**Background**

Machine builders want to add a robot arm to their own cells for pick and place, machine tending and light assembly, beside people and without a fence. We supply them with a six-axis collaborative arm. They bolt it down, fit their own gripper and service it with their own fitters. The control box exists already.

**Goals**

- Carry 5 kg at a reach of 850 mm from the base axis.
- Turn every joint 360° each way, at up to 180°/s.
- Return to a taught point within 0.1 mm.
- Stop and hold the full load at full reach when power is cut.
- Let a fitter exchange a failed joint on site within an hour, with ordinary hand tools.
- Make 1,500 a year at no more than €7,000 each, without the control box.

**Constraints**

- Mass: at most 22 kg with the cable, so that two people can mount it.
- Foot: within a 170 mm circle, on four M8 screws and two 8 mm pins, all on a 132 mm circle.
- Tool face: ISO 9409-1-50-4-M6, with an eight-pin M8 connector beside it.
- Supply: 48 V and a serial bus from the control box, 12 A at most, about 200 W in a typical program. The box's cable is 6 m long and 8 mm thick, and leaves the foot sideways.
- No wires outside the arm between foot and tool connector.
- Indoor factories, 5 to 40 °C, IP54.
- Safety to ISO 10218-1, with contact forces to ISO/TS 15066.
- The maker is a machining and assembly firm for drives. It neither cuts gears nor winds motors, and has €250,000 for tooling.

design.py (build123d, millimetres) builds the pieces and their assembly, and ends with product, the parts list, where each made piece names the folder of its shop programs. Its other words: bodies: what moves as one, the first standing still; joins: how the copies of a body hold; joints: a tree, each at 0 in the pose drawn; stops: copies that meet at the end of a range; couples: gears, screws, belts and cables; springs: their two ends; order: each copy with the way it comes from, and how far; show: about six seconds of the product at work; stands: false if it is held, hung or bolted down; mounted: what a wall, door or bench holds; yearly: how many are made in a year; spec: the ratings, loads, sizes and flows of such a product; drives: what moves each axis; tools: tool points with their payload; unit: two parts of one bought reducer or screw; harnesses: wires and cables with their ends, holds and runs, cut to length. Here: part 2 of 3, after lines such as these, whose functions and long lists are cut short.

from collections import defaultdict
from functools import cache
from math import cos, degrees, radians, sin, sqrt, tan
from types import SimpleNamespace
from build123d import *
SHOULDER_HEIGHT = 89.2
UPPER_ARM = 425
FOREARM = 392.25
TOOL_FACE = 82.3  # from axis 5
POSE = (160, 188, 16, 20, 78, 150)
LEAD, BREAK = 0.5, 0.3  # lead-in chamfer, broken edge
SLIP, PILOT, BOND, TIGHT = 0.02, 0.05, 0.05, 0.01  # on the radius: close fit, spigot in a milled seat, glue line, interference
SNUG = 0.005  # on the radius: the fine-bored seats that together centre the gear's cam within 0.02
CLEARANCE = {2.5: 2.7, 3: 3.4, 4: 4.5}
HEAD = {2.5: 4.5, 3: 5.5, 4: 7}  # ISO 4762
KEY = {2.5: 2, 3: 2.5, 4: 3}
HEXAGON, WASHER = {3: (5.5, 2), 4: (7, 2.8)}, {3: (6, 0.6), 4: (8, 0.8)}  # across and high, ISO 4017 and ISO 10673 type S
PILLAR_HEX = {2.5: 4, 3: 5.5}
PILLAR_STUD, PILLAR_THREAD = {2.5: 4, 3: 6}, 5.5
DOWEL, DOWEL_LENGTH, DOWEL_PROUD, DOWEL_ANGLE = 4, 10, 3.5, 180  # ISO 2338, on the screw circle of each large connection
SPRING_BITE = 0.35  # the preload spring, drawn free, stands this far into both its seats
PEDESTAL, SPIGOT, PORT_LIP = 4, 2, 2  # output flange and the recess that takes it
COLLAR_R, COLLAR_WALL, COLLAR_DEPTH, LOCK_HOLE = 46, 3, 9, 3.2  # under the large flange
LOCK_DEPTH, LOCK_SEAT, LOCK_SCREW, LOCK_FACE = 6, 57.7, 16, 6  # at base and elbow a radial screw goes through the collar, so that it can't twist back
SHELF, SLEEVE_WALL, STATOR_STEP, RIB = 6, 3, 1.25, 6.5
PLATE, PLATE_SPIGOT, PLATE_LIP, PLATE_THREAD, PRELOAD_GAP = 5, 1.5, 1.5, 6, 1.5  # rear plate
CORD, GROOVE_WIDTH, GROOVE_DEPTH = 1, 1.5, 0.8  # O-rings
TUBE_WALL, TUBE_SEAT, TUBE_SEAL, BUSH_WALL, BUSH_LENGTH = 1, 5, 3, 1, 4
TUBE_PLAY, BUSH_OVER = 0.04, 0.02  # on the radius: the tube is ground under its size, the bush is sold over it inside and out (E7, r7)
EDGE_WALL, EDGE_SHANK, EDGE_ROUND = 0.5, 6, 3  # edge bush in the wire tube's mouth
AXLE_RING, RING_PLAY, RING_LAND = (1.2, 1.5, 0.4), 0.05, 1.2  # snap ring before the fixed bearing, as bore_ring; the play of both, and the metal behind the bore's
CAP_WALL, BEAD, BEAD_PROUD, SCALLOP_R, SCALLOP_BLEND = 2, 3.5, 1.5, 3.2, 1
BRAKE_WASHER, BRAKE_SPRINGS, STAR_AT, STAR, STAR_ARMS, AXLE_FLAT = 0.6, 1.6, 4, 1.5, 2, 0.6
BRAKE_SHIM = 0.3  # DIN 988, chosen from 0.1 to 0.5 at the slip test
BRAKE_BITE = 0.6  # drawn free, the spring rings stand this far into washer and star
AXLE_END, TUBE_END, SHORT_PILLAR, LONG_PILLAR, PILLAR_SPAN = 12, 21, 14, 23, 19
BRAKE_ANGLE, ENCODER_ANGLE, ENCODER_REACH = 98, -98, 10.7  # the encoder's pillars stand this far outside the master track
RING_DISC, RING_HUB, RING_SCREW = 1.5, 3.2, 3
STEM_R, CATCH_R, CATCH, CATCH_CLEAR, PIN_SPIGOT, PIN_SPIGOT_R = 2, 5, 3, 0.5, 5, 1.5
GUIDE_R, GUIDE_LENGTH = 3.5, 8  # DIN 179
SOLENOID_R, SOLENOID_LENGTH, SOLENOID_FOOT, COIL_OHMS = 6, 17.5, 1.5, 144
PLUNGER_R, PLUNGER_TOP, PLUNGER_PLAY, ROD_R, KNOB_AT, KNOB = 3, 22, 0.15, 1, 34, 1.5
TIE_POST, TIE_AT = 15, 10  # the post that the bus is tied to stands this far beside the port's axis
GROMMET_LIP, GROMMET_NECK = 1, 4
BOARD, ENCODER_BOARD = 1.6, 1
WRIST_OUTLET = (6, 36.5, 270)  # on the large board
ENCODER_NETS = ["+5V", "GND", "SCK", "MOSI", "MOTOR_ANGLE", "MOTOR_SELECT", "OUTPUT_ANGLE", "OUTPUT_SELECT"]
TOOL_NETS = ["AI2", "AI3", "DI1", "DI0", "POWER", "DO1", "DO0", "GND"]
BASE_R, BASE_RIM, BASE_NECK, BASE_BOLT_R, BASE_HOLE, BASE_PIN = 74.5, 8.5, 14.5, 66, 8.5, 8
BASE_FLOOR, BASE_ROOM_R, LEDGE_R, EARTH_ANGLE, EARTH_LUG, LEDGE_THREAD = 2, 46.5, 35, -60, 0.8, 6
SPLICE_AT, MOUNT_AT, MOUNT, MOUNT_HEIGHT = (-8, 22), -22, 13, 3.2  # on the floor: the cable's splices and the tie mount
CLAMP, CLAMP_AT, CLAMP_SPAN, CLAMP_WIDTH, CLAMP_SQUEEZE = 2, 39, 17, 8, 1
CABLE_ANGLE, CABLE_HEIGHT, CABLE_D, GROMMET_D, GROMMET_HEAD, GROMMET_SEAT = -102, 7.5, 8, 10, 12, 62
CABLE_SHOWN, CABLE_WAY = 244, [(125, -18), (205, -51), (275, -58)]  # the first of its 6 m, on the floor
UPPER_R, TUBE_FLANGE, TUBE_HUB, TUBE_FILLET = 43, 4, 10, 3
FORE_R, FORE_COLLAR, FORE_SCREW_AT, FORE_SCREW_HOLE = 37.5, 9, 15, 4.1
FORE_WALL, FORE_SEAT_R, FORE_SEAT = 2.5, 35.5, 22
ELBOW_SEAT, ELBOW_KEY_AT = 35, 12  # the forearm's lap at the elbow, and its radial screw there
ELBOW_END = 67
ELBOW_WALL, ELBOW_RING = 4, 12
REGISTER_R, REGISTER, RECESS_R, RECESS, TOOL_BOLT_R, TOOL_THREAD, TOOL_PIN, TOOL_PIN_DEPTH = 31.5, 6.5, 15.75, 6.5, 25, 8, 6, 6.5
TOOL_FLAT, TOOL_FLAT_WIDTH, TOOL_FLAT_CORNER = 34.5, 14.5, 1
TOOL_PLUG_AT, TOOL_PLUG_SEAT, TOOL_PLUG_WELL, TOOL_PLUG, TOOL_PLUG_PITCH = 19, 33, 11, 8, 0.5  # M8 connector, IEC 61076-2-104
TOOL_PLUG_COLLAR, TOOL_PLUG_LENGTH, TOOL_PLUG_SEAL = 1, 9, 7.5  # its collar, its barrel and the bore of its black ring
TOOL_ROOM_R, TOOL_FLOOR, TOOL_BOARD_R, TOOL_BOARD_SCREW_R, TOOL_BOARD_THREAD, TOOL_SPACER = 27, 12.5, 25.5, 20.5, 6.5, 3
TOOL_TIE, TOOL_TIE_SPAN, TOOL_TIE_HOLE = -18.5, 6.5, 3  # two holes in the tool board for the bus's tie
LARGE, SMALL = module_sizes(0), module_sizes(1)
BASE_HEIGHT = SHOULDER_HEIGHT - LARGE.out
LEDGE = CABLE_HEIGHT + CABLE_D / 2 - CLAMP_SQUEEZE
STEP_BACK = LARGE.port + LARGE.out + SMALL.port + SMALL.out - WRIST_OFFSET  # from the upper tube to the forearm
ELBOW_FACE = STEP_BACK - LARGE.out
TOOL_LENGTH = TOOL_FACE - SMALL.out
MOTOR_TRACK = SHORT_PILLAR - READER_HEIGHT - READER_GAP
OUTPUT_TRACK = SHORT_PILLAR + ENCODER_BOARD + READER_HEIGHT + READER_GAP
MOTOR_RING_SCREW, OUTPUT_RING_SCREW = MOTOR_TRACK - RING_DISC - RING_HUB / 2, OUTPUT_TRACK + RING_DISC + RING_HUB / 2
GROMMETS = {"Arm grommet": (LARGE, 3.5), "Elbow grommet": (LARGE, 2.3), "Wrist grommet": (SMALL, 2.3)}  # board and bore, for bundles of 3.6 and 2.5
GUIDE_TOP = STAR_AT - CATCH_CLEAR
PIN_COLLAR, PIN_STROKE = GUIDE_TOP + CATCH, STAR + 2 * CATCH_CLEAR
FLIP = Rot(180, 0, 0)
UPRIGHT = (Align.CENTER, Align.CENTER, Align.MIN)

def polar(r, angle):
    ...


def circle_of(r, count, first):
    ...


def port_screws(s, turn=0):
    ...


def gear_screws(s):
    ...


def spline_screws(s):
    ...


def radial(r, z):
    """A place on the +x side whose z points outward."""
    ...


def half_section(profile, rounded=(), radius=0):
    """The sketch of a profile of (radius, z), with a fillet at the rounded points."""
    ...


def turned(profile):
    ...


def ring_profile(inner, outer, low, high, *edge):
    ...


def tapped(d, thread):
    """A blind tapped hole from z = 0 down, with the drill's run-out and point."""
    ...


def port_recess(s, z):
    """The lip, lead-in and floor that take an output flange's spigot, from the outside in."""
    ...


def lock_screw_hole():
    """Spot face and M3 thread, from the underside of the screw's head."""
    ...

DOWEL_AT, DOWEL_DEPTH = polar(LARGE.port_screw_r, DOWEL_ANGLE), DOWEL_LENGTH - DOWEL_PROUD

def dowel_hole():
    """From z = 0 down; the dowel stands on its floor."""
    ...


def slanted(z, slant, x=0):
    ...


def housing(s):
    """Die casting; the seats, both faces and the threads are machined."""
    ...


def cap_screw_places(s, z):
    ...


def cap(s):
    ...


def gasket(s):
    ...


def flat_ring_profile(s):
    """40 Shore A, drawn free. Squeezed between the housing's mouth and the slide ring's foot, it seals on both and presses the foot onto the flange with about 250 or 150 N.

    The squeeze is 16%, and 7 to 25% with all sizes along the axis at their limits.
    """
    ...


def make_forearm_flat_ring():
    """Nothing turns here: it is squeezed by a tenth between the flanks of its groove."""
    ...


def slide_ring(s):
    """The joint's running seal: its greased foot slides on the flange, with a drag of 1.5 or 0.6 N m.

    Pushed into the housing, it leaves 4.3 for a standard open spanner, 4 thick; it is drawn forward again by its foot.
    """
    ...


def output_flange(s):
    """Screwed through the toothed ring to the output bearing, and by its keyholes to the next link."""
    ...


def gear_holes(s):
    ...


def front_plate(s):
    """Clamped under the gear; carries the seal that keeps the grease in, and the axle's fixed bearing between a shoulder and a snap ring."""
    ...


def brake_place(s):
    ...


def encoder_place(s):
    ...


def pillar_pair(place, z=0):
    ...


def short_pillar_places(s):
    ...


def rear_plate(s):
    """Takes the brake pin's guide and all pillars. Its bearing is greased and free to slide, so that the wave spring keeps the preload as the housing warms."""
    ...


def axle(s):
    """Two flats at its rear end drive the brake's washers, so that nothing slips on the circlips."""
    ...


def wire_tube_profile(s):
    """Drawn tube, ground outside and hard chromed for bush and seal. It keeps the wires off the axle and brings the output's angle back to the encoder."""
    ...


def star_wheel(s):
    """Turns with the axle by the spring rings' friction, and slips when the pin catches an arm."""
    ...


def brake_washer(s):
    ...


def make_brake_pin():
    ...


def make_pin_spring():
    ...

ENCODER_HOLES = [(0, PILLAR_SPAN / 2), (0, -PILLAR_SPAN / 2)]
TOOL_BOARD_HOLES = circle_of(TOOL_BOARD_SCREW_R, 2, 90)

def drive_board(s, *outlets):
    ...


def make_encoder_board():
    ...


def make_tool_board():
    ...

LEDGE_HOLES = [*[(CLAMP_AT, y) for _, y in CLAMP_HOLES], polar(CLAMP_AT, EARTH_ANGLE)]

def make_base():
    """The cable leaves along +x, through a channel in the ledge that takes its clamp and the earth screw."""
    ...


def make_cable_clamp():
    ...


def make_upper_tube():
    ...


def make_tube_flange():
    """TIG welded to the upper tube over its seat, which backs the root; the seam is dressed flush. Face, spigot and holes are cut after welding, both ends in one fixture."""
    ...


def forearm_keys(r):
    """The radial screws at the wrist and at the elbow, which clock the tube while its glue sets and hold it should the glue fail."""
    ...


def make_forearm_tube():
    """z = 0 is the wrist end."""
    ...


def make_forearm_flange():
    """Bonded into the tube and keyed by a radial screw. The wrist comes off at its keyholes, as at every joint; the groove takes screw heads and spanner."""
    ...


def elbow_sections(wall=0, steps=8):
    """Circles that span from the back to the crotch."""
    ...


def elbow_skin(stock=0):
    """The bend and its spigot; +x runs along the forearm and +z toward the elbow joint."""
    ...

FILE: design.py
def elbow_core(prints=0):
    """The passage, narrowed at both ends by the screw ring and the spigot."""
    ring, neck = ELBOW_FACE - ELBOW_RING, ELBOW_END - ELBOW_WALL
    with BuildPart() as part:
        loft(elbow_sections(ELBOW_WALL))
        split(bisect_by=Plane.XY.offset(ring), keep=Keep.BOTTOM)
        split(bisect_by=Plane.YZ.offset(neck), keep=Keep.BOTTOM)
        with BuildSketch(Plane.XY.offset(ring)):
            Circle(COLLAR_R + 1)
        extrude(amount=ELBOW_RING + prints)
        with BuildSketch(Plane.YZ.offset(neck)):
            Circle(FORE_SEAT_R - ELBOW_WALL)
        extrude(amount=ELBOW_WALL + ELBOW_SEAT + prints)
    return part.part


def make_elbow_adapter():
    s, skin, core = LARGE, elbow_skin(), elbow_core(1)
    with BuildPart() as part:
        add(skin)
        add(core, mode=Mode.SUBTRACT)
        revolve(half_section([(0, ELBOW_FACE + 1), (s.r - 1, ELBOW_FACE + 1), (s.r - 1, ELBOW_FACE), *port_recess(s, ELBOW_FACE), (0, ELBOW_FACE - SPIGOT)]), Axis.Z, mode=Mode.SUBTRACT)
        with Locations((0, 0, ELBOW_FACE)), Locations(port_screws(s)):
            Hole(s.screw / 2, ELBOW_RING)
        with Locations((*DOWEL_AT, ELBOW_FACE - SPIGOT)):
            add(dowel_hole(), mode=Mode.SUBTRACT)
        with Locations(Pos(ELBOW_END + ELBOW_KEY_AT, -FORE_SEAT_R) * Rot(90, 0, 0)):
            Hole(4 / 2, 2 * ELBOW_WALL)
        with Locations(radial(LOCK_SEAT, ELBOW_FACE - LOCK_DEPTH)):
            add(lock_screw_hole(), mode=Mode.SUBTRACT)
    return part.part


def tool_flange_profile():
    """z = 0 is the tool face."""
    r = SMALL.r
    return [(0, RECESS), (RECESS_R, RECESS), (RECESS_R, 0, LEAD), (REGISTER_R - TIGHT, 0, LEAD), (REGISTER_R - TIGHT, REGISTER), (r, REGISTER, 1), (r, TOOL_LENGTH, 0.8),
            *port_recess(SMALL, TOOL_LENGTH), (TOOL_ROOM_R, TOOL_LENGTH - SPIGOT, BREAK), (TOOL_ROOM_R, TOOL_FLOOR), (0, TOOL_FLOOR)]


def make_tool_flange():
    s = SMALL
    with BuildPart() as part:
        revolve(half_section(tool_flange_profile()), Axis.Z)
        with Locations(FLIP):
            with PolarLocations(TOOL_BOLT_R, 4, 45):
                add(tapped(6, TOOL_THREAD), mode=Mode.SUBTRACT)
            with Locations((TOOL_BOLT_R, 0)):
                Hole(TOOL_PIN / 2, TOOL_PIN_DEPTH)
        with Locations((0, 0, TOOL_LENGTH - SPIGOT)), Locations(port_screws(s)):
            add(tapped(s.screw, s.port_thread), mode=Mode.SUBTRACT)
        with Locations([(x, y, TOOL_FLOOR) for x, y in TOOL_BOARD_HOLES]):
            add(tapped(2.5, TOOL_BOARD_THREAD), mode=Mode.SUBTRACT)
        with BuildSketch(Plane.XZ):
            with Locations((TOOL_FLAT + 5, TOOL_PLUG_AT)):
                RectangleRounded(10, TOOL_FLAT_WIDTH, TOOL_FLAT_CORNER)
        extrude(amount=s.r, both=True, mode=Mode.SUBTRACT)
        with Locations(radial(TOOL_FLAT, TOOL_PLUG_AT)):
            CounterBoreHole(TOOL_PLUG / 2, TOOL_PLUG_WELL / 2, TOOL_FLAT - TOOL_PLUG_SEAT, TOOL_FLAT - TOOL_ROOM_R + 1)
    return part.part


# ---------------------------------------------------------------- bought units
def circular_spline(s):
    with BuildPart() as part:
        revolve(half_section(ring_profile(s.teeth_r, s.spline_r - SLIP, s.z_gear, s.z_gear + s.spline_width, BREAK)), Axis.Z)
        with Locations(spline_screws(s)):
            Hole(CLEARANCE[s.screw] / 2, 2 * s.out)
    return part.part


def roller_track(s, play=0):
    """The vee of the crossed rollers, from the output end on."""
    middle, size = (s.z_gear + s.race_start + s.z_hat - s.hat) / 2, s.screw - 1.4
    return [(s.race_r - play, middle - size), (s.race_r + size - play, middle), (s.race_r - play, middle + size)]


def roller_inner_ring(s):
    """The flange's screws end in it, and clamp the toothed ring between the two."""
    low, high = s.z_gear + s.spline_width, s.z_hat - s.hat - 0.6
    with BuildPart() as part:
        revolve(half_section([(s.teeth_r + 1, low), (s.race_r - 0.04, low, BREAK), *roller_track(s, 0.04), (s.race_r - 0.04, high), (s.teeth_r + 1, high)]), Axis.Z)
        with Locations([Pos(x, y, low) * FLIP for x, y in spline_screws(s)]):
            add(tapped(s.screw, s.race_thread), mode=Mode.SUBTRACT)
    return part.part


def roller_outer_ring(s):
    low, high = s.z_gear + s.race_start, s.z_hat - s.hat
    with BuildPart() as part:
        revolve(half_section([(s.race_r, low), (s.gear_r - SNUG, low, BREAK), (s.gear_r - SNUG, high), (s.race_r, high), *roller_track(s)[::-1]]), Axis.Z)
        extrude(gear_holes(s), amount=s.gear_length, mode=Mode.SUBTRACT)
    return part.part


def flexspline(s):
    cup, web, under = s.teeth_r - 0.05, s.z_hat - 0.5, s.z_hat - s.hat
    with BuildPart() as part:
        revolve(half_section([(cup - 0.6, s.z_cam), (cup, s.z_cam), (cup, web - 0.6), (s.race_r, web - 0.6), (s.race_r, under), (s.gear_r - SNUG, under),
                              (s.gear_r - SNUG, s.z_hat, BREAK), (s.race_r - LEAD, s.z_hat), (s.race_r - LEAD, web), (cup - 0.6, web)]), Axis.Z)
        extrude(gear_holes(s), amount=s.gear_length, mode=Mode.SUBTRACT)
    return part.part


def wave_generator(s):
    """The oval cam and its thin bearing, drawn round."""
    r, hub, top, end = s.teeth_r - 0.7, s.cam_seat_r + 3, s.z_cam + s.spline_width - 1, s.z_cam + s.cam_length
    return turned([(s.cam_seat_r, s.z_cam, 0.2), (r, s.z_cam, BREAK), (r, top, BREAK), (hub, top), (hub, end), (s.cam_seat_r, end, 0.2)])


def stator(s):
    low, high, inner, outer = s.z_stack, s.z_stack_end, s.air_gap_r + 1, s.stator_r - STATOR_STEP - 0.5
    return turned([(s.air_gap_r, low), (inner, low), (inner, low - s.end_turns, 1), (outer, low - s.end_turns, 1), (outer, low), (s.stator_r - SLIP, low),
                   (s.stator_r - SLIP, high, BREAK), (outer, high), (outer, high + s.end_turns, 1), (inner, high + s.end_turns, 1), (inner, high), (s.air_gap_r, high)])


def rotor(s):
    return turned(ring_profile(s.rotor_seat_r, s.air_gap_r - 0.5, s.z_stack, s.z_stack_end, BREAK))


def bearing_ring(s, inner, outer, ball_r, mode):
    with BuildPart() as part:
        revolve(half_section(ring_profile(inner, outer, 0, s.bearing_width, BREAK)), Axis.Z)
        with Locations((0, 0, s.bearing_width / 2)):
            Torus((s.axle_r + s.bearing_r) / 2, ball_r, mode=mode)
    return part.part


def bearing_inner(s):
    return bearing_ring(s, s.axle_r, s.bearing_split_r, s.bearing_width / 4 + 2 * SLIP, Mode.SUBTRACT)


def bearing_outer(s):
    return bearing_ring(s, s.bearing_split_r + 2 * SLIP, s.bearing_r, s.bearing_width / 4, Mode.ADD)


def lip_seal(shaft_r, bore_r, w):
    """The lip faces the grease."""
    lip, outer, shell = shaft_r - 0.1, bore_r + 0.1, (bore_r - shaft_r) / 3
    return turned([(outer - shell, 0), (outer, 0, BREAK), (outer, w), (shaft_r + 0.6, w), (lip, 1), (lip, 0.5), (lip + 0.8, 0.5), (lip + 1.2, w - 1), (outer - shell, w - 1)])


def shaft_seal(s):
    return lip_seal(s.axle_r, s.seal_r, s.seal_width)


def tube_seal(s):
    """In the cam's bore, against the axle's end: it runs on the wire tube and keeps the grease out of the hollow axle."""
    return lip_seal(s.journal_r, s.cam_seat_r, TUBE_SEAL)


def wave_spring(inner, outer, height, strip, waves):
    """From z = 0 to height."""
    def wave(r):
        return Edge.make_spline([(*polar(r, a), (height - strip) * (1 + cos(radians(waves * a))) / 2) for a in range(0, 360, 15)], periodic=True)

    with BuildPart() as part:
        add(Solid.extrude(Face.make_surface_from_curves(wave(inner), wave(outer)), (0, 0, strip)))
    return part.part


def preload_spring(s):
    return wave_spring(s.bearing_split_r + 1, s.bearing_r - 0.2, PRELOAD_GAP + 2 * SPRING_BITE, s.preload_strip, waves=4)


def brake_spring_ring(s):
    """Two lie nested. Star and washers are phosphated and greased, for a friction of 0.10 to 0.16, and the star is set to slip at 1.5 to 1.73 or 0.2 to 0.32 N m.

    Forced through the gear, whose friction adds, that is 202 to 233 or 27 to 43 N m at the output: over the 100 and 7.5 of the loaded arm, and under the gears' momentary 284 and 54.
    The slip is measured on each module and brought into that range by the shim, 8% for each 0.1.
    """
    return wave_spring(s.axle_r + 0.2, s.shim_r, BRAKE_SPRINGS + 2 * BRAKE_BITE - s.brake_strip, s.brake_strip, waves=3)


def tube_bush(s):
    """Drawn as sold. Pressed in on a sizing mandrel, its bore closes by 0.035 to H7, which leaves 0.06 of play on the chromed tube."""
    return turned(ring_profile(s.tube_r + BUSH_OVER, s.tube_r + BUSH_WALL + BUSH_OVER, 0, BUSH_LENGTH, 0.2))


def edge_bush(s):
    """Pushed into the wire tube until its collar meets the flange, at z = 0. The bus leaves over its rounded mouth."""
    seat = s.tube_r - TUBE_WALL
    bore, collar = seat - EDGE_WALL, seat + EDGE_ROUND
    profile = [(bore, -EDGE_ROUND), (collar, -EDGE_ROUND, BREAK), (collar, 0), (seat + 2 * TIGHT, 0), (seat + 2 * TIGHT, EDGE_SHANK, 0.2), (bore, EDGE_SHANK)]
    with BuildPart() as part:
        revolve(half_section(profile, profile[:1], EDGE_ROUND), Axis.Z)
    return part.part


def make_pin_guide():
    return turned(ring_profile(STEM_R, GUIDE_R, GUIDE_TOP - GUIDE_LENGTH, GUIDE_TOP, BREAK))


def make_dowel():
    return turned([(0, 0), (DOWEL / 2, 0, 0.4), (DOWEL / 2, DOWEL_LENGTH, 0.4), (0, DOWEL_LENGTH)])


def wire_grommet(s, bore):
    """Slit, laid round the bus and pushed into the drive board's hole. A cable tie squeezes its neck onto the wires; below the neck they are free to twist."""
    waist, lip, shoulder = s.board_hole_r + 0.1, s.board_hole_r + GROMMET_LIP, BOARD + GROMMET_LIP
    neck, low, top = bore / 2 + GROMMET_LIP, BOARD + s.grip - GROMMET_NECK / 2, BOARD + s.grip + GROMMET_NECK / 2
    return turned([(s.board_hole_r - 2 * GROMMET_LIP, -GROMMET_LIP, LEAD), (lip, -GROMMET_LIP, LEAD), (lip, 0), (waist, 0), (waist, BOARD), (lip, BOARD), (lip, shoulder, LEAD),
                   (s.board_hole_r - GROMMET_LIP, shoulder), (neck, low), (neck, top), (bore / 2, top, BREAK), (bore / 2, low)])


def make_tie_mount():
    """The wires lie on its saddle along x, and the tie passes under it."""
    with BuildPart() as part:
        Box(MOUNT, MOUNT, 1, align=UPRIGHT)
        Box(MOUNT / 2, 4, MOUNT_HEIGHT, align=UPRIGHT)
        with Locations((0, 0, 1)):
            Box(3, MOUNT, 1.3, align=UPRIGHT, mode=Mode.SUBTRACT)
    return part.part


def make_board_spacer():
    return turned(ring_profile(CLEARANCE[2.5] / 2, 2.5, 0, TOOL_SPACER))


def retaining_ring(s):
    """DIN 471."""
    lug = s.axle_r + 2
    with BuildPart() as part:
        with BuildSketch():
            with Locations((-0.5, 0)):
                Circle(s.clip_groove_r + 2 * s.clip)
            with Locations((lug - 0.5, 0)):
                RectangleRounded(4.5, 9, 1.5)
            Circle(s.clip_groove_r, mode=Mode.SUBTRACT)
            with Locations((lug, 0)):
                Rectangle(10, 1.5, mode=Mode.SUBTRACT)
            with Locations((lug, 2.6), (lug, -2.6)):
                Circle(0.85, mode=Mode.SUBTRACT)
        extrude(amount=s.clip)
    return part.part


def snap_ring(inner, outer, thick, gap):
    with BuildPart() as part:
        with BuildSketch():
            Circle(outer)
            Circle(inner, mode=Mode.SUBTRACT)
            with Locations((outer, 0)):
                Rectangle(outer, gap, mode=Mode.SUBTRACT)
        extrude(amount=thick)
    return part.part


def axle_snap_ring(s):
    """With the bore's ring it takes the cam's rearward thrust, 230 or 80 N at most. Both are chosen by thickness, so that the axle moves under 0.2, half the encoder's gap."""
    thick, wide, deep = AXLE_RING
    return snap_ring(s.axle_r - deep, s.axle_r - deep + wide, thick, gap=1.5)


def bore_snap_ring(s):
    thick, wide, deep = s.bore_ring
    return snap_ring(s.bearing_r + deep - wide, s.bearing_r + deep, thick, gap=10 * deep)


def brake_shim(s):
    return turned(ring_profile(s.axle_r + 0.05, s.shim_r, 0, BRAKE_SHIM))


def encoder_ring(s, bore, track, side):
    """The tracks lie on one face and the hub behind it. It slides to a feeler on its reader, and a set screw holds it there."""
    r, hub, back, end = s.track_r + 2, bore + RING_SCREW, track + side * RING_DISC, track + side * (RING_DISC + RING_HUB)
    with BuildPart() as part:
        revolve(half_section([(bore, track, BREAK), (r, track), (r, back), (hub, back), (hub, end), (bore, end, BREAK)]), Axis.Z)
        with Locations(radial(hub, (back + end) / 2)):
            Hole(2 / 2, RING_SCREW + 1)
    return part.part


def motor_encoder_ring(s):
    """It commutates the motor, and through the gear gives the joint's fine angle."""
    return encoder_ring(s, s.axle_r + SLIP, MOTOR_TRACK, -1)


def output_encoder_ring(s):
    """It tells which turn the motor is on, for which one degree is enough."""
    return encoder_ring(s, s.journal_r + SLIP, OUTPUT_TRACK, 1)


def o_ring(bore):
    with BuildPart() as part:
        Torus((bore + CORD) / 2, CORD / 2)
    return part.part


def make_solenoid():
    with BuildPart() as part:
        with BuildSketch():
            SlotCenterToCenter(PILLAR_SPAN, 6, rotation=90)
            with Locations(ENCODER_HOLES):
                Circle(CLEARANCE[2.5] / 2, mode=Mode.SUBTRACT)
        extrude(amount=SOLENOID_FOOT)
        Cylinder(SOLENOID_R, SOLENOID_LENGTH, align=UPRIGHT)
        Cylinder(PLUNGER_R + PLUNGER_PLAY, PLUNGER_TOP + PIN_STROKE - SHORT_PILLAR, align=UPRIGHT, mode=Mode.SUBTRACT)
        Hole(ROD_R + 2 * PLUNGER_PLAY)
    return part.part


def make_solenoid_plunger():
    """Soft iron, with a brass shim on its end that keeps it from sticking. With the cap off, a pull on the knob frees the brake."""
    socket, top = PIN_COLLAR + PIN_SPIGOT + LEAD, KNOB_AT + KNOB
    return turned([(0, socket), (PIN_SPIGOT_R, socket), (PIN_SPIGOT_R, PIN_COLLAR, BREAK), (PLUNGER_R, PIN_COLLAR), (PLUNGER_R, PLUNGER_TOP, LEAD), (ROD_R, PLUNGER_TOP),
                   (ROD_R, KNOB_AT), (PLUNGER_R, KNOB_AT), (PLUNGER_R, top, LEAD), (0, top)])


def make_tool_connector():
    """z = 0 lies on its seat, under the sealing collar."""
    inside, r, neck, thread_start = TOOL_ROOM_R - TOOL_PLUG_SEAT, TOOL_PLUG / 2, TOOL_PLUG_SEAL / 2, TOOL_PLUG_COLLAR + CORD
    crests = [point for z in range(thread_start, TOOL_PLUG_LENGTH) for point in ((r, z + 0.35), (r, z + 0.65), (r - LEAD, z + 1))]
    with BuildPart() as part:
        revolve(half_section([(0, inside), (r, inside, BREAK), (r, 0), (5, 0), (5, TOOL_PLUG_COLLAR, BREAK), (neck, TOOL_PLUG_COLLAR), (neck, thread_start),
                              *crests, (3, TOOL_PLUG_LENGTH), (3, 4), (0, 4)]), Axis.Z)
        with Locations([(x, y, 4) for x, y in [(0, 0), *circle_of(2, 7, 0)]]):
            Cylinder(0.3, 4, align=UPRIGHT)
    return part.part


def make_cable_grommet():
    """z = 0 lies on the spot face in the base."""
    bore, shank, inside, tail = CABLE_D / 2, GROMMET_D / 2 + 0.2, COLLAR_R - GROMMET_SEAT, BASE_R + 1 - GROMMET_SEAT
    return turned([(bore, inside), (shank, inside, LEAD), (shank, 0), (GROMMET_HEAD / 2 - 0.2, 0), (GROMMET_HEAD / 2 - 0.6, tail, LEAD), (bore, tail)])


@cache
def pillar(d, length):
    """Hexagon spacer, male below z = 0 and female on top."""
    with BuildPart() as part:
        with BuildSketch():
            RegularPolygon(PILLAR_HEX[d] / 2, 6, major_radius=False, rotation=30)
        extrude(amount=length)
        with Locations((0, 0, -PILLAR_STUD[d])):
            Cylinder(d / 2, PILLAR_STUD[d], align=UPRIGHT)
        with Locations((0, 0, length)):
            Hole(d / 2, PILLAR_THREAD)
    return part.part


def hex_socket(key, top):
    with BuildSketch(Plane.XY.offset(top)) as socket:
        RegularPolygon(key / 2, 6, major_radius=False)
    return socket.sketch


@cache
def cap_screw(d, length):
    """ISO 4762."""
    with BuildPart() as part:
        revolve(half_section([(0, -length), (d / 2, -length, 0.12 * d), (d / 2, 0), (HEAD[d] / 2, 0), (HEAD[d] / 2, d, 0.1 * d), (0, d)]), Axis.Z)
        extrude(hex_socket(KEY[d], d), amount=-0.55 * d, mode=Mode.SUBTRACT)
    return part.part


@cache
def hexagon_screw(d, length):
    """ISO 10644: z = 0 lies under its captive washer."""
    (across, high), (washer, thick) = HEXAGON[d], WASHER[d]
    with BuildPart() as part:
        revolve(half_section([(0, thick - length), (d / 2, thick - length, 0.12 * d), (d / 2, 0), (washer / 2, 0), (washer / 2, thick), (0, thick)]), Axis.Z)
        with BuildSketch(Plane.XY.offset(thick)):
            RegularPolygon(across / 2, 6, major_radius=False)
        extrude(amount=high)
    return part.part


@cache
def button_screw(length):
    """ISO 7380 M3."""
    with BuildPart() as part:
        with BuildSketch(Plane.XZ):
            with BuildLine():
                Polyline((1.2, 1.65), (0, 1.65), (0, -length), (1.15, -length), (1.5, 0.35 - length), (1.5, 0), (2.85, 0), (2.85, 0.25))
                RadiusArc((2.85, 0.25), (1.2, 1.65), -3.2)
            make_face()
        revolve(axis=Axis.Z)
        extrude(hex_socket(2, 1.65), amount=-1.1, mode=Mode.SUBTRACT)
    return part.part


def set_screw(d, length, key):
    """ISO 4026."""
    with BuildPart() as part:
        revolve(half_section([(0, -length), (d / 2, -length, d / 8), (d / 2, 0), (0, 0)]), Axis.Z)
        extrude(hex_socket(key, 0), amount=-d / 2, mode=Mode.SUBTRACT)
    return part.part


# ---------------------------------------------------------------- the made pieces of the two module sizes
def make_large_housing():
    return housing(LARGE)


def make_large_cap():
    return cap(LARGE)


def make_large_cap_gasket():
    return gasket(LARGE)


def make_large_output_flange():
    return output_flange(LARGE)


def make_large_front_plate():
    return front_plate(LARGE)


def make_large_rear_plate():
    return rear_plate(LARGE)


def make_large_motor_axle():
    return axle(LARGE)


def make_large_wire_tube():
    return turned(wire_tube_profile(LARGE))


def make_large_star_wheel():
    return star_wheel(LARGE)


def make_large_brake_washer():
    return brake_washer(LARGE)


def make_large_slide_ring():
    return slide_ring(LARGE)


def make_large_flat_ring():
    return turned(flat_ring_profile(LARGE))


def make_large_drive_board():
    return drive_board(LARGE, (WRIST_OUTLET, SMALL.supply_wires))


def make_small_housing():
    return housing(SMALL)


def make_small_cap():
    return cap(SMALL)


def make_small_cap_gasket():
    return gasket(SMALL)


def make_small_output_flange():
    return output_flange(SMALL)


def make_small_front_plate():
    return front_plate(SMALL)


def make_small_rear_plate():
    return rear_plate(SMALL)


def make_small_motor_axle():
    return axle(SMALL)


def make_small_wire_tube():
    return turned(wire_tube_profile(SMALL))


def make_small_star_wheel():
    return star_wheel(SMALL)


def make_small_brake_washer():
    return brake_washer(SMALL)


def make_small_slide_ring():
    return slide_ring(SMALL)


def make_small_flat_ring():
    return turned(flat_ring_profile(SMALL))


def make_small_drive_board():
    return drive_board(SMALL)


# ---------------------------------------------------------------- the chain of frames
def port_face(s):
    return radial(s.port, 0)


def output_face(s):
    return Pos(0, 0, s.z_face)


BASE = Rot(0, 0, CABLE_ANGLE)
OUTPUT_1 = BASE * Pos(0, 0, SHOULDER_HEIGHT)
HOUSING_1 = Pos(0, 0, SHOULDER_HEIGHT) * Rot(0, 0, POSE[0])
OUTPUT_2 = HOUSING_1 * port_face(LARGE) * output_face(LARGE).inverse()
HOUSING_2 = OUTPUT_2 * Rot(0, 0, POSE[1])
HOUSING_3 = HOUSING_2 * Pos(UPPER_ARM, 0, 0) * Rot(0, 0, 180)
OUTPUT_3 = HOUSING_3 * Rot(0, 0, POSE[2])
ELBOW = OUTPUT_3 * Pos(0, 0, -STEP_BACK)
HOUSING_4 = ELBOW * Pos(FOREARM, 0, 0) * Rot(0, 180, 0)
OUTPUT_4 = HOUSING_4 * Rot(0, 0, POSE[3])
HOUSING_5 = OUTPUT_4 * output_face(SMALL) * port_face(SMALL).inverse()
OUTPUT_5 = HOUSING_5 * Rot(0, 0, POSE[4])
HOUSING_6 = OUTPUT_5 * output_face(SMALL) * port_face(SMALL).inverse()
OUTPUT_6 = HOUSING_6 * Rot(0, 0, POSE[5])
TOOL = OUTPUT_6 * Pos(0, 0, -TOOL_FACE)
WRIST_END = HOUSING_4 * port_face(SMALL)

LINKS = ["foot", "turret", "upper arm", "forearm", "wrist 1 link", "wrist 2 link", "tool"]
AXES = [
    SimpleNamespace(name=name, s=s, housing=housing_frame, output=output_frame, angle=angle) for name, s, housing_frame, output_frame, angle in (
        ("base", LARGE, HOUSING_1, OUTPUT_1, POSE[0] - CABLE_ANGLE - 360), ("shoulder", LARGE, HOUSING_2, OUTPUT_2, POSE[1] - 270),
        ("elbow", LARGE, HOUSING_3, OUTPUT_3, POSE[2] - 180), ("wrist 1", SMALL, HOUSING_4, OUTPUT_4, POSE[3] - 90),
        ("wrist 2", SMALL, HOUSING_5, OUTPUT_5, POSE[4] - 180), ("wrist 3", SMALL, HOUSING_6, OUTPUT_6, POSE[5]))]

# ---------------------------------------------------------------- where each copy goes, what holds it, and when it is fitted
PLACES, BODIES, JOINS, ORDER = defaultdict(list), {link: [] for link in LINKS}, [], []


def at(frame, *point):
    return [round(v, 4) for v in (frame * Pos(*point or (0, 0, 0))).position]


def way(frame, *direction):
    return [round(v, 6) for v in (frame * Pos(*direction)).position - frame.position]


def copies(piece, body, *places):
    names = [f"{piece}-{len(PLACES[piece]) + k + 1}" for k in range(len(places))]
    PLACES[piece] += places
    BODIES.setdefault(body, []).extend(names)
    return names


def copy(piece, body, place):
    return copies(piece, body, place)[0]


def step(what, direction, travel, **more):
    return {"put": [what] if isinstance(what, str) else what, "from": direction, "travel": travel, **more}


def group(name, *steps):
    return {"group": name, "steps": list(steps)}


def screw_circle(frame, points, z=0, turn=Location()):
    return [frame * Pos(x, y, z) * turn for x, y in points]

def build_module(axis, case_link, output_link):
    """One joint module, built on the bench as a group."""
    s, case, out = axis.s, axis.housing, axis.output
    plate, brake, reader = case * Pos(0, 0, s.z_plate), case * brake_place(s), case * encoder_place(s)
    rear, front = way(case, 0, 0, 1), way(case, 0, 0, -1)
    axis.case_link, axis.rotor_body, axis.star_body, axis.pin_body = case_link, f"{axis.name} rotor", f"{axis.name} star", f"{axis.name} pin"

    def fixed(piece, z=0):
        return copy(f"{s.name} {piece}", case_link, case * Pos(0, 0, z))

    def fast(piece, z=0):
        return copy(f"{s.name} {piece}", axis.rotor_body, case * Pos(0, 0, z))

    def slow(piece, z=0):
        return copy(f"{s.name} {piece}", output_link, out * Pos(0, 0, z))

    # motor
    axis.shell, axis.stator, back = fixed("housing"), fixed("stator"), fixed("rear plate")
    plate_screws = copies("Plate screw", case_link, *[plate * Pos(*polar(s.plate_screw_r, a)) for a in s.plate_screw_angles])
    preload = fixed("preload spring", s.z_rear_bearing + s.bearing_width - SPRING_BITE)
    shaft, axis.rotor, bush = fast("motor axle"), fast("rotor"), fast("tube bush", s.z_plate + AXLE_END - BUSH_LENGTH)
    front_bearing, rear_bearing = ([fast("bearing inner ring", z), fixed("bearing outer ring", z)] for z in (s.z_front_bearing, s.z_rear_bearing))
    axle_ring, bore_ring = fast("axle snap ring", s.z_axle_ring + RING_PLAY), fixed("bore snap ring", s.z_shelf)
    cover, axle_seal, hat_seal = fixed("front plate"), fixed("shaft seal", s.z_seal), fixed("plate O-ring", s.z_hat + GROOVE_DEPTH - CORD / 2)
    # gear and output
    axis.cam, axis.hat, axis.ring = fast("wave generator"), fixed("flexspline"), slow("circular spline")
    inner_seal = fast("tube seal", s.z_cam)
    gear = [axis.cam, axis.hat, fixed("roller outer ring"), slow("roller inner ring"), axis.ring]
    hat_screws = copies(f"{s.name} gear screw", case_link, *screw_circle(case, gear_screws(s), s.z_gear + s.race_start, FLIP))
    backing, axis.band = fixed("slide ring", s.z_mouth), fixed("flat ring", s.z_mouth)
    flange, tube, spline_seal = slow("output flange"), slow("wire tube"), slow("flange O-ring", s.z_gear - GROOVE_DEPTH + CORD / 2)
    mouth = slow("edge bush", s.z_face - SPIGOT)
    flange_screws = copies(f"{s.name} flange screw", output_link, *screw_circle(out, spline_screws(s), s.z_face - SPIGOT, FLIP))
    # brake
    clips = [fast("retaining ring", z) for z in s.z_clips]
    washers, shim = [fast("brake washer", z) for z in (s.z_clips[0] + s.clip, s.z_plate + STAR_AT + STAR)], fast("brake shim", s.z_clips[1] - BRAKE_SHIM)
    springs = [fast("brake spring ring", s.z_plate + STAR_AT - BRAKE_SPRINGS - BRAKE_BITE + k * s.brake_strip) for k in range(2)]
    star = copy(f"{s.name} star wheel", axis.star_body, plate * Pos(0, 0, STAR_AT) * Rot(0, 0, BRAKE_ANGLE + 180 / STAR_ARMS))
    axis.clutch = [springs[1], star]
    short_pillars = copies("Short pillar", case_link, *[case * place for place in short_pillar_places(s)])
    axis.post, axis.guide = short_pillars[-1], copy("Pin guide", case_link, brake)
    axis.pin, axis.plunger = copy("Brake pin", axis.pin_body, brake), copy("Solenoid plunger", axis.pin_body, brake)
    axis.spring = copy("Pin spring", case_link, brake * Pos(0, 0, PIN_COLLAR))
    axis.solenoid = copy("Solenoid", case_link, brake * Pos(0, 0, SHORT_PILLAR))
    solenoid_screws = copies("Pillar screw", case_link, *pillar_pair(brake, SHORT_PILLAR + SOLENOID_FOOT))
    # encoders and drive
    low_rim = plate * Rot(0, 0, 180)  # where a key reaches the rings' screws
    motor_ring, output_ring = copy(f"{s.name} motor encoder ring", axis.rotor_body, low_rim), copy(f"{s.name} output encoder ring", output_link, low_rim)
    ring_screws = [copy("Ring screw", axis.rotor_body, low_rim * radial(s.axle_r - AXLE_FLAT + RING_SCREW, MOTOR_RING_SCREW)),
                   copy("Ring screw", output_link, low_rim * radial(s.journal_r + RING_SCREW, OUTPUT_RING_SCREW))]
    axis.encoder = copy("Encoder board", case_link, reader * Pos(0, 0, SHORT_PILLAR))
    encoder_screws = copies("Pillar screw", case_link, *pillar_pair(reader, SHORT_PILLAR + ENCODER_BOARD))
    long_pillars = copies("Board pillar", case_link, *[case * place for place in cap_screw_places(s, s.z_plate)])
    axis.board = fixed("drive board", s.z_board)
    cap_pillars = copies(f"{s.name} cap pillar", case_link, *[case * place for place in cap_screw_places(s, s.z_board + BOARD)])
    # grommet and cap go on when the arm is wired
    axis.grommet = copy("Wrist grommet" if s is SMALL else "Elbow grommet" if axis.name == "elbow" else "Arm grommet", case_link, case * Pos(0, 0, s.z_board))
    seal = copy(f"{s.name} cap gasket", case_link, case * slanted(s.rim, s.slant).location)
    cap_screws = copies("Cap screw", case_link, *[case * place for place in cap_screw_places(s, s.z_cap_seat + CAP_WALL)])
    lid = fixed("blue cap" if axis in AXES[4:] else "cap")
    axis.closing = [step(axis.grommet, rear, 20), step(seal, rear, 60), step(lid, rear, 60), step(cap_screws, rear, 20)]

    JOINS.extend([
        [axis.stator, axis.shell, "glue"], [axis.rotor, shaft, "glue"], [bush, shaft, "press"], [front_bearing[0], shaft, "press"], [rear_bearing[0], shaft, "press"],
        [front_bearing[1], cover, "press"], [axle_seal, cover, "press"], [axis.cam, shaft, "press"], [inner_seal, axis.cam, "press"], [axis.band, backing, "press"], [tube, flange, "glue"],
        [axis.guide, back, "press"], [axis.pin, axis.plunger, "press"], [mouth, tube, "press"], [bore_ring, cover, "snap"], *[[clip, shaft, "snap"] for clip in (axle_ring, *clips)]])
    # the housing is warmed by 60 K, which opens its snug seats by about 0.1; the wire tube's glue sets once the bush has centred it; a sleeve holds the brake springs down for their clip
    # the stator goes in with its leads straight ahead; they are then laid outward, where the rear plate's slot takes them
    # the solenoid is screwed down with its coil on, so that it centres itself on the guided pin
    # the cam is pressed on first, against a prop under the axle, and the rest of the gear slides over it; here they come as one unit
    ORDER.extend([
        group(f"{axis.name} front plate", {"put": [cover]}, step(axle_seal, rear, 20), step(hat_seal, front, 20)),
        group(f"{axis.name} axle", {"put": [shaft]}, step(bush, rear, 10), step(front_bearing, front, 50), step(axle_ring, front, 40), step(f"@{axis.name} front plate", front, 50),
              step(bore_ring, rear, 70), step(axis.rotor, rear, 60), step(rear_bearing, rear, 40)),
        group(f"{axis.name} rear plate", {"put": [back]}, step(axis.guide, rear, 15)),
        group(f"{axis.name} output", {"put": [flange]}, step(tube, rear, 15), step(mouth, front, 20), step(spline_seal, rear, 110)),
        group(f"{axis.name} solenoid", {"put": [axis.solenoid, axis.plunger]}, step(axis.spring, front, 20), step(axis.pin, front, 20)),
        group(f"{axis.name} module", {"put": [axis.shell]}, *([dowel(case * port_face(s), axis.shell, case_link)] if s is LARGE else []),
              step(axis.stator, front, 80), step(f"@{axis.name} rear plate", rear, 60), step(plate_screws, rear, 60), step(preload, front, 90),
              step(f"@{axis.name} axle", front, 100), step(gear, front, 50), step(hat_screws, front, 60), step(inner_seal, front, 15),
              step(backing, front, 15), step(f"@{axis.name} output", front, 115), step(flange_screws, front, 25),
              *[step(piece, rear, 50) for piece in (clips[0], washers[0], *springs, star, washers[1], shim, clips[1], motor_ring, short_pillars, f"@{axis.name} solenoid",
                                                    solenoid_screws, axis.encoder, encoder_screws, output_ring)],
              step(ring_screws, way(low_rim, 1, 0, 0), s.r), *[step(piece, rear, 50) for piece in (long_pillars, axis.board, cap_pillars)])])


def bayonet(s, seat, link, band, moving, side):
    """Screws into the port; then the keyholes pass over their heads, and a twist seats them. Side: 1 if the flange moves, -1 if the port does.

    The screws stand a turn loose until the twist. With the slide ring pushed back, an open spanner then takes them to 4 or 1.7 N m through the gap.
    The flat ring, threaded over the barrel beforehand, is rolled into the gap last.
    """
    screws = step(copies(f"{s.name} joint screw", link, *screw_circle(seat, port_screws(s))), way(seat, 0, 0, 1), 20)
    turn = {"at": at(seat), "axis": way(seat, 0, 0, 1), "angle": -side * s.twist}
    return screws, step(f"@{moving}", way(seat, 0, 0, side), 25, turn=turn), {"put": [band], "in_place": "threaded"}


def connect(axis, link, moving=None):
    """Moving: the group that comes to a module already in place."""
    return bayonet(axis.s, axis.output * Pos(0, 0, axis.s.z_washers), link, axis.band, *((moving, -1) if moving else (f"{axis.name} module", 1)))


def dowel(face, holder, link):
    """Pressed into the floor of a large port."""
    pin = copy("Dowel", link, face * Pos(*DOWEL_AT, -SPIGOT - DOWEL_DEPTH))
    JOINS.append([pin, holder, "press"])
    return step(pin, way(face, 0, 0, 1), 15)


def tube_screw_steps(screws, port):
    """Each comes in from the side, between the two flanges."""
    return [{"put": [screw], "path": [way(port, 0, 0, 15), way(port, *polar(30, angle), 0)]} for screw, angle in zip(screws, LARGE.port_angles)]


def build_arm():
    """From the base outward."""
    base, shoulder, elbow, wrist_1, wrist_2, wrist_3 = AXES
    for k, axis in enumerate(AXES):
        # base and shoulder stand on their outputs; the other four carry the next link on theirs
        build_module(axis, *((LINKS[k + 1], LINKS[k]) if k < 2 else (LINKS[k], LINKS[k + 1])))
    up, along, outward, behind_tool = way(HOUSING_2, 1, 0, 0), way(ELBOW, 1, 0, 0), way(BASE, 1, 0, 0), way(TOOL, 0, 0, 1)
    down, above = way(HOUSING_3, 1, 0, 0), way(BASE, 0, 0, 1)

    foot = copy("Base", "foot", BASE)
    grommet, clamp = copy("Cable grommet", "foot", BASE * radial(GROMMET_SEAT, CABLE_HEIGHT)), copy("Cable clamp", "foot", BASE * Pos(CLAMP_AT, 0, LEDGE))
    clamp_screws = copies("Clamp screw", "foot", *[BASE * Pos(x, y, LEDGE + CLAMP) for x, y in LEDGE_HOLES[:2]])
    earth_screw = copy("Earth screw", "foot", BASE * Pos(*LEDGE_HOLES[2], LEDGE + EARTH_LUG))
    mount = copy("Tie mount", "foot", BASE * Pos(MOUNT_AT, 0, BASE_FLOOR))
    base_lock = copy("Lock screw", "foot", BASE * radial(LOCK_SEAT, BASE_HEIGHT - LOCK_DEPTH))
    ports = [frame * port_face(LARGE) for frame in (HOUSING_2, HOUSING_3)]
    upper = copy("Upper tube", "upper arm", ports[0] * Pos(0, 0, TUBE_HUB))
    flanges = copies("Tube flange", "upper arm", *ports)
    tube_screws = [copies("Tube screw", "upper arm", *screw_circle(port, port_screws(LARGE), TUBE_FLANGE)) for port in ports]
    adapter = copy("Elbow adapter", "forearm", ELBOW)
    elbow_lock = copy("Lock screw", "forearm", ELBOW * radial(LOCK_SEAT, ELBOW_FACE - LOCK_DEPTH))
    fore, fore_flange = copy("Forearm tube", "forearm", WRIST_END * Pos(0, 0, FORE_COLLAR)), copy("Forearm flange", "forearm", WRIST_END)
    fore_ring = copy("Forearm flat ring", "forearm", WRIST_END * Pos(0, 0, SMALL.edge))
    key_places = [WRIST_END * Pos(0, 0, FORE_COLLAR) * place for place in forearm_keys(FORE_R - 0.1)]
    fore_keys = [step(copy("Forearm screw", "forearm", place), way(place, 0, 0, 1), 10) for place in key_places]
    tool, connector = copy("Tool flange", "tool", TOOL), copy("Tool connector", "tool", TOOL * radial(TOOL_PLUG_SEAT, TOOL_PLUG_AT))
    plug_seal = copy("Connector O-ring", "tool", TOOL * radial(TOOL_PLUG_SEAT + TOOL_PLUG_COLLAR + CORD / 2, TOOL_PLUG_AT))
    spacers = copies("Board spacer", "tool", *[TOOL * Pos(x, y, TOOL_FLOOR) for x, y in TOOL_BOARD_HOLES])
    tool_board = copy("Tool board", "tool", TOOL * Pos(0, 0, TOOL_FLOOR + TOOL_SPACER))
    tool_screws = copies("Tool board screw", "tool", *[TOOL * Pos(x, y, TOOL_FLOOR + TOOL_SPACER + BOARD) for x, y in TOOL_BOARD_HOLES])

    JOINS.extend([[grommet, foot, "press"], [mount, foot, "glue"], *[[flange, upper, "weld"] for flange in flanges], [fore, adapter, "glue"], [fore_flange, fore, "glue"]])
    elbow_screws, *elbow_on = connect(elbow, "forearm", "forearm")
    wrist_1_screws, *wrist_1_on = bayonet(SMALL, WRIST_END * Pos(0, 0, SMALL.edge), "forearm", fore_ring, "wrist 1", -1)
    wrist_2_screws, *wrist_2_on = connect(wrist_1, "wrist 1 link", "wrist 2")
    wrist_3_screws, *wrist_3_on = connect(wrist_2, "wrist 2 link", "wrist 3")
    tool_joint_screws, *tool_on = connect(wrist_3, "tool", "tool")
    ORDER.extend([
        group("upper tube", {"put": [upper]}, step(flanges[0], down, 20), step(flanges[1], up, 20)),
        group("wrist 1", {"put": ["@wrist 1 module"]}, wrist_1_screws),
        group("wrist 2", {"put": ["@wrist 2 module"]}, wrist_2_screws),
        group("wrist 3", {"put": ["@wrist 3 module"]}, wrist_3_screws),
        group("tool", {"put": [tool]}, *[step(piece, way(TOOL, 1, 0, 0), 15) for piece in (connector, plug_seal)], step(spacers, behind_tool, 30), step(tool_board, behind_tool, 30),
              step(tool_screws, behind_tool, 30), tool_joint_screws),
        group("forearm", {"put": [adapter]}, dowel(ELBOW * Pos(0, 0, ELBOW_FACE), adapter, "forearm"), step(fore, along, 45), step(fore_flange, along, 30), *fore_keys,
              *wrist_1_on, *wrist_2_on, *wrist_3_on, *tool_on, *wrist_2.closing, *wrist_3.closing, elbow_screws),
        {"put": [foot]}, dowel(BASE * Pos(0, 0, BASE_HEIGHT), foot, "foot"), step(mount, above, 30), step(grommet, outward, 35),
        step(clamp, above, 20), step(clamp_screws, above, 20), step(earth_screw, above, 20),
        *connect(base, "foot"), step(base_lock, outward, 20), *connect(shoulder, "turret"),
        step("@upper tube", up, 10), *tube_screw_steps(tube_screws[0], ports[0]), step("@elbow module", up, 10), *tube_screw_steps(tube_screws[1], ports[1]),
        *base.closing, *shoulder.closing, *elbow_on, step(elbow_lock, along, 20), *elbow.closing, *wrist_1.closing])


build_arm()


# ---------------------------------------------------------------- wiring
# Fuses guard the thinner wires: 5 A on the elbow's board for the wrists, 375 mA for each brake coil, 1 A on the tool board.
# Each drive board steps the supply down to 10 V (gate drivers), 5 V (both encoders, on J6) and 3.3 V (controller).
# Its bridge Q1 to Q6 feeds the motor on J3. Q7 gives the brake coil on J7 the full 48 V to lift the pin, then a quarter of it in pulses to hold it.
# The tool board gives 0, 12 or 24 V at 0.6 A, two outputs and four inputs to the tool connector.
# On a stop the control box slows the arm and then cuts the 48 V. Its braking resistor lies on the arm's side of the cut, takes what the motors return and empties the bus.
# Under 39 V the drivers of bridge and brake go dead, whatever the controller does, and the springs drop the pins; the motors give 38 V at most.
HARNESSES = []
COLOURS = ["white", "brown", "green", "yellow", "grey", "pink", "blue", "red"]  # DIN 47100
BUS = [("+48V", "red"), ("GND", "black"), ("BUS_A", "white"), ("BUS_B", "blue")]
SIGNAL_AMPS, SUPPLY_AMPS, WRIST_AMPS, TOOL_AMPS = 0.05, 12, 4, 0.4
# Each pole of the bus is several fine wires that lie loose, each with a crimp contact of its own; the data pair is twisted apart from them.
# 123 or 97 of a joint's run lie on its axis, from the grommet's neck to the edge bush. Were all 360 degrees taken there, that is 2930 or 3710 degrees a metre,
# of the 3440 that AWG24 bears, the 3950 of AWG26 and the 4410 of AWG28.
DATA_WIRE = "AWG28 flex PTFE twisted pair"
ARM_BUS = SimpleNamespace(wire="AWG24 flex PTFE", count=LARGE.supply_wires)
WRIST_BUS = SimpleNamespace(wire="AWG26 flex PTFE", count=SMALL.supply_wires)


def socket(board_copy, ref, **more):
    return {"board": board_copy, "ref": ref, **more}


def harness(name, after, start, end, length, points, cores, size, amps):
    """Short wires, pin to pin, bent into place by hand."""
    wires = [[net, f"a.{pin}", f"b.{pin}", f"{size} {colour}", amps] for pin, (net, colour) in enumerate(cores, 1)]
    HARNESSES.append({"name": name, "after": after, "ends": {"a": start, "b": end}, "runs": [{"via": ["a", length, *points, "b"], "dressed": True}], "wires": wires})


def wire_module(axis):
    s, case, top = axis.s, axis.housing, LONG_PILLAR + BOARD
    lead, brake, reader = case * Rot(0, 0, s.lead_angle), case * brake_place(s), case * encoder_place(s)
    leads = {"on": axis.stator, "by": "lead", "at": at(lead, s.lead_r, 0, s.z_stack_end + s.end_turns), "out": way(lead, 0, 0, 1), "row": way(lead, 0, 1, 0), "pitch": s.lead_pitch}
    out, heights = ((1, 0, 0), [8]) if s is LARGE else ((0, 0, 1), [8, top + 12])
    points = [at(lead, s.wire_way, 0, s.z_plate - 1.5), *[at(lead, s.inner_r - s.screw - 1, 0, s.z_plate + z) for z in heights]]
    harness(f"{axis.name} motor leads", axis.board, leads, socket(axis.board, "J3", out=way(case, *out), fitted_in_place=True), s.lead_lengths[0], points,
            [("W", "blue"), ("V", "yellow"), ("U", "brown")], s.motor_wire, s.motor_amps)
    coil = {"on": axis.solenoid, "by": "lead", "at": at(brake, -SOLENOID_R, 0, SHORT_PILLAR + SOLENOID_LENGTH - 1), "out": way(brake, -1, 0, 0), "row": way(brake, 0, 1, 0), "pitch": 1}
    harness(f"{axis.name} brake leads", axis.board, coil, socket(axis.board, "J7"), s.lead_lengths[1], [at(brake, -12, 0, top + 11)], [("COIL", "red"), ("BRAKE", "black")], "AWG28 PTFE", 0.1)
    harness(f"{axis.name} encoder cable", axis.board, socket(axis.encoder, "J1"), socket(axis.board, "J6"), s.lead_lengths[2], [at(reader, 0.5, 0, top + 6)],
            list(zip(ENCODER_NETS, COLOURS)), "AWG30 PTFE", 0.12)


def bus_end(name, hold, plugs, tails, points, rail="+48V"):
    """Where the bus meets a board. A hold takes twist and pull; behind it the bus forks to the power plug and the data plug."""
    power, data = f"{name}_power", f"{name}_data"

    def pin(line, k):
        return f"{power}.{line + 2 * k}" if line <= 2 else f"{data}.{line - 2}"

    return SimpleNamespace(name=name, rail=rail, ends=dict(zip((power, data), plugs)), holds={name: hold}, points=points, pin=pin,
                           runs=[[name, tails[0], power], {"via": [name, tails[1], data], "cover": "twisted"}])


def by_shaft(axis, ref="J1", rail="+48V", **more):
    """From the grommet in the board down the wire tube."""
    s, case = axis.s, axis.housing
    hold = {"tie": axis.grommet, "at": at(case, 0, 0, s.z_board + BOARD + s.grip), "along": way(case, 0, 0, 1), "after": axis.grommet}
    out = (1, 0, 0) if s is LARGE and ref == "J1" else (0, -1, 0)
    plugs = socket(axis.board, ref, out=way(case, *out), **more), socket(axis.board, "J4", out=way(case, 1, 0, 0), **more)
    return bus_end("shaft", hold, plugs, s.shaft_tails, [at(case, 0, 0, s.z_face)], rail)


def by_port(axis, name="port", **when):
    """From the tie on the post down past the rear plate's flat, and in one wide bend out along the port's axis."""
    s, case = axis.s, axis.housing
    hold = {"tie": axis.post, "at": at(case, s.wire_way + s.screw - 1.3, TIE_POST, s.z_plate + TIE_AT), "along": way(case, 0, 0, 1), **when}
    plugs = [socket(axis.board, ref, out=way(case, 1, 0, 0), **when) for ref in ("J2", "J5")]
    return bus_end(name, hold, plugs, s.port_tails, [at(case, s.r + s.screw, 0, 0)])


def wire_bus(name, after, start, end, length, kind, amps, between=(), others=(), cover=None, **more):
    """Power wires and data pair, from one board's hold to the next."""
    wires = []
    for line, (net, colour) in enumerate(BUS, 1):
        size, count, load = (kind.wire, kind.count, amps / kind.count) if line <= 2 else (DATA_WIRE, 1, SIGNAL_AMPS)
        net = ">".join(dict.fromkeys([start.rail, end.rail])) if line == 1 else net
        wires += [[net, start.pin(line, k), end.pin(line, k), f"{size} {colour}", load] for k in range(count)]
    trunk = [start.name, length, *start.points, *between, *end.points[::-1], end.name]
    HARNESSES.append({"name": name, "after": after, "ends": start.ends | end.ends, "holds": start.holds | end.holds, "wires": [*wires, *others], **more,
                      "runs": [{"via": trunk, "cover": cover} if cover else trunk, *start.runs, *end.runs]})


def wire_base(axis):
    """The screen is folded back under the clamp, which earths it. Earth goes to its own screw.

    The other cores are spliced to the joint's fine wires, which are tied down beyond the splices, so that no twist reaches those.
    """
    inward, jacket_end, lug = way(BASE, -1, 0, 0), 20, BASE * Rot(0, 0, EARTH_ANGLE) * Pos(CLAMP_AT, 0, LEDGE)
    floor = [at(BASE, x, y, CABLE_D / 2 + 0.5) for x, y in CABLE_WAY[::-1]]
    start = SimpleNamespace(
        name="mount", rail="+48V", pin=lambda line, k: f"splice.{line}", points=[at(BASE, -4, 0, LEDGE)],
        ends={"strip": {"by": "strip", "at": at(BASE, jacket_end, 0, CABLE_HEIGHT), "along": inward}, "box": {"by": "open", "at": floor[0], "out": inward},
              "splice": {"by": "splice", "at": at(BASE, *SPLICE_AT, CABLE_HEIGHT), "along": inward},
              "earth": {"on": "Earth screw-1", "by": "ring M3", "at": at(lug), "out": way(lug, -1, 0, 0), "row": way(lug, 0, 0, 1)}},
        holds={"clamp": {"by": "Cable clamp-1", "at": at(BASE, CLAMP_AT, 0, CABLE_HEIGHT), "along": inward},
               "mount": {"tie": "Tie mount-1", "at": at(BASE, MOUNT_AT, 0, BASE_FLOOR + MOUNT_HEIGHT + 2), "along": inward}},
        runs=[["box", CABLE_SHOWN, *floor[1:], at(BASE, GROMMET_SEAT, 0, CABLE_HEIGHT), "clamp", CLAMP_AT - jacket_end, "strip"], ["strip", 36, "earth"],
              ["strip", 39, "splice", 55, at(BASE, -LEDGE_R, SPLICE_AT[1] / 2, CABLE_HEIGHT), "mount"]])
    cores = [(k, net, colour, *(("AWG28", SIGNAL_AMPS) if k > 2 else ("AWG16", SUPPLY_AMPS))) for k, (net, colour) in enumerate(BUS, 1)]
    cable = {"kind": "white 3xAWG16 + 2xAWG28 screened cable",
             "d": CABLE_D, "from": "box", "to": "strip",
             "cores": [*[[net, str(k), str(k), f"{colour} {size}", amps] for k, net, colour, size, amps in cores], ["PE", "5", "5", "green-yellow AWG16"]]}
    bared = [[net, f"strip.{k}", f"splice.{k}", f"{size} silicone {colour}", amps] for k, net, colour, size, amps in cores]
    wire_bus("base cable", "Earth screw-1", start, by_shaft(axis, fitted_in_place=True, after="@base module"), 160, ARM_BUS, SUPPLY_AMPS, cables=[cable],
             others=[*bared, ["PE", "strip.5", "earth.1", "AWG16 silicone green-yellow"]])


def wire_tool(axis):
    inward, top = way(TOOL, -1, 0, 0), TOOL_FLOOR + TOOL_SPACER + BOARD
    tie = {"tie": "Tool board-1", "at": at(TOOL, TOOL_TIE, 0, top + 1.4), "along": way(TOOL, 0, 1, 0)}
    end = bus_end("tool", tie, [socket("Tool board-1", ref, out=inward) for ref in ("J1", "J3")], (37, 18), [at(TOOL, -12, -10, top + 6)], "+48V_IN")
    wire_bus("tool bus", "Tool board screw-1", end, by_shaft(axis, after="@tool"), SMALL.bus_length, WRIST_BUS, TOOL_AMPS)
    plug = {"on": "Tool connector-1", "by": "lead", "at": at(TOOL, TOOL_ROOM_R, 0, TOOL_PLUG_AT), "out": inward, "row": way(TOOL, 0, 1, 0), "pitch": 0.8}
    harness("tool connector leads", "Tool board screw-1", plug, socket("Tool board-1", "J2", fitted_in_place=True), 25, [at(TOOL, 17, -8, TOOL_PLUG_AT + 3)],
            list(zip(TOOL_NETS, COLOURS)), "AWG28 PTFE", 0.6)


def wire_arm():
    """Each run is laid while its way is open at both ends; its plugs are led to the boards as the joints come on."""
    base, shoulder, elbow, wrist_1, wrist_2, wrist_3 = AXES
    for axis in AXES:
        wire_module(axis)
    wire_base(base)
    wire_bus("shoulder bus", base.board, by_port(base), by_shaft(shoulder, after="@shoulder module"), LARGE.bus_length, ARM_BUS, SUPPLY_AMPS)
    wire_bus("upper arm bus", "@upper tube", by_port(shoulder, "shoulder"), by_port(elbow, "elbow", after="@elbow module"), 390, ARM_BUS, SUPPLY_AMPS, cover="braid")
    wire_bus("forearm bus", "Forearm flange-1", by_shaft(elbow, "J8", "+48V_FUSED", after="@forearm"), by_port(wrist_1, after="@wrist 1"), 550, WRIST_BUS, WRIST_AMPS,
             [at(ELBOW, 15, 0, 15), at(ELBOW, ELBOW_END, 0, 0)])
    for inner, outer in ((wrist_1, wrist_2), (wrist_2, wrist_3)):
        wire_bus(f"{inner.name} bus", outer.board, by_shaft(inner, after=f"@{outer.name}"), by_port(outer), SMALL.bus_length, WRIST_BUS, WRIST_AMPS)
    wire_tool(wrist_3)


wire_arm()


def placed(piece, shape):
    return [place * shape for place in PLACES[piece]]


if __name__ == "__main__":
    assembly = Compound(children=[
        *placed("Base", make_base()),  # Base
        *placed("Upper tube", make_upper_tube()),  # Upper tube
        *placed("Tube flange", make_tube_flange()),  # Tube flange
        *placed("Elbow adapter", make_elbow_adapter()),  # Elbow adapter
        *placed("Forearm tube", make_forearm_tube()),  # Forearm tube
        *placed("Forearm flange", make_forearm_flange()),  # Forearm flange
        *placed("Forearm flat ring", make_forearm_flat_ring()),  # Forearm flat ring
        *placed("Tool flange", make_tool_flange()),  # Tool flange
        *placed("Brake pin", make_brake_pin()),  # Brake pin
        *placed("Pin spring", make_pin_spring()),  # Pin spring
        *placed("Encoder board", make_encoder_board()),  # Encoder board
        *placed("Tool board", make_tool_board()),  # Tool board
        *placed("Solenoid", make_solenoid()),  # Solenoid
        *placed("Solenoid plunger", make_solenoid_plunger()),  # Solenoid plunger
        *placed("Pin guide", make_pin_guide()),  # Pin guide
        *placed("Dowel", make_dowel()),  # Dowel
        *placed("Arm grommet", wire_grommet(*GROMMETS["Arm grommet"])),  # Arm grommet
        *placed("Elbow grommet", wire_grommet(*GROMMETS["Elbow grommet"])),  # Elbow grommet
        *placed("Wrist grommet", wire_grommet(*GROMMETS["Wrist grommet"])),  # Wrist grommet
        *placed("Tool connector", make_tool_connector()),  # Tool connector
        *placed("Connector O-ring", o_ring(TOOL_PLUG_SEAL)),  # Connector O-ring
        *placed("Cable grommet", make_cable_grommet()),  # Cable grommet
        *placed("Cable clamp", make_cable_clamp()),  # Cable clamp
        *placed("Tie mount", make_tie_mount()),  # Tie mount
        *placed("Board spacer", make_board_spacer()),  # Board spacer
        *placed("Small blue cap", make_small_cap()),  # Small blue cap
        *placed("Short pillar", pillar(2.5, SHORT_PILLAR)),  # Short pillar
        *placed("Board pillar", pillar(3, LONG_PILLAR)),  # Board pillar
        *placed("Plate screw", cap_screw(3, 10)),  # Plate screw
        *placed("Pillar screw", cap_screw(2.5, 5)),  # Pillar screw
        *placed("Tool board screw", cap_screw(2.5, 10)),  # Tool board screw
        *placed("Tube screw", cap_screw(4, 12)),  # Tube screw
        *placed("Cap screw", button_screw(6)),  # Cap screw
        *placed("Clamp screw", button_screw(6)),  # Clamp screw
        *placed("Earth screw", button_screw(6)),  # Earth screw
        *placed("Lock screw", button_screw(LOCK_SCREW)),  # Lock screw
        *placed("Forearm screw", set_screw(4, 6, key=2)),  # Forearm screw
        *placed("Ring screw", set_screw(2, RING_SCREW, key=0.9)),  # Ring screw
        *placed("Large housing", make_large_housing()),  # Large housing
        *placed("Large cap", make_large_cap()),  # Large cap
        *placed("Large cap gasket", make_large_cap_gasket()),  # Large cap gasket
        *placed("Large output flange", make_large_output_flange()),  # Large output flange
        *placed("Large front plate", make_large_front_plate()),  # Large front plate
        *placed("Large rear plate", make_large_rear_plate()),  # Large rear plate
        *placed("Large motor axle", make_large_motor_axle()),  # Large motor axle
        *placed("Large wire tube", make_large_wire_tube()),  # Large wire tube
        *placed("Large star wheel", make_large_star_wheel()),  # Large star wheel
        *placed("Large slide ring", make_large_slide_ring()),  # Large slide ring
        *placed("Large flat ring", make_large_flat_ring()),  # Large flat ring
        *placed("Large drive board", make_large_drive_board()),  # Large drive board
        *placed("Large circular spline", circular_spline(LARGE)),  # Large circular spline
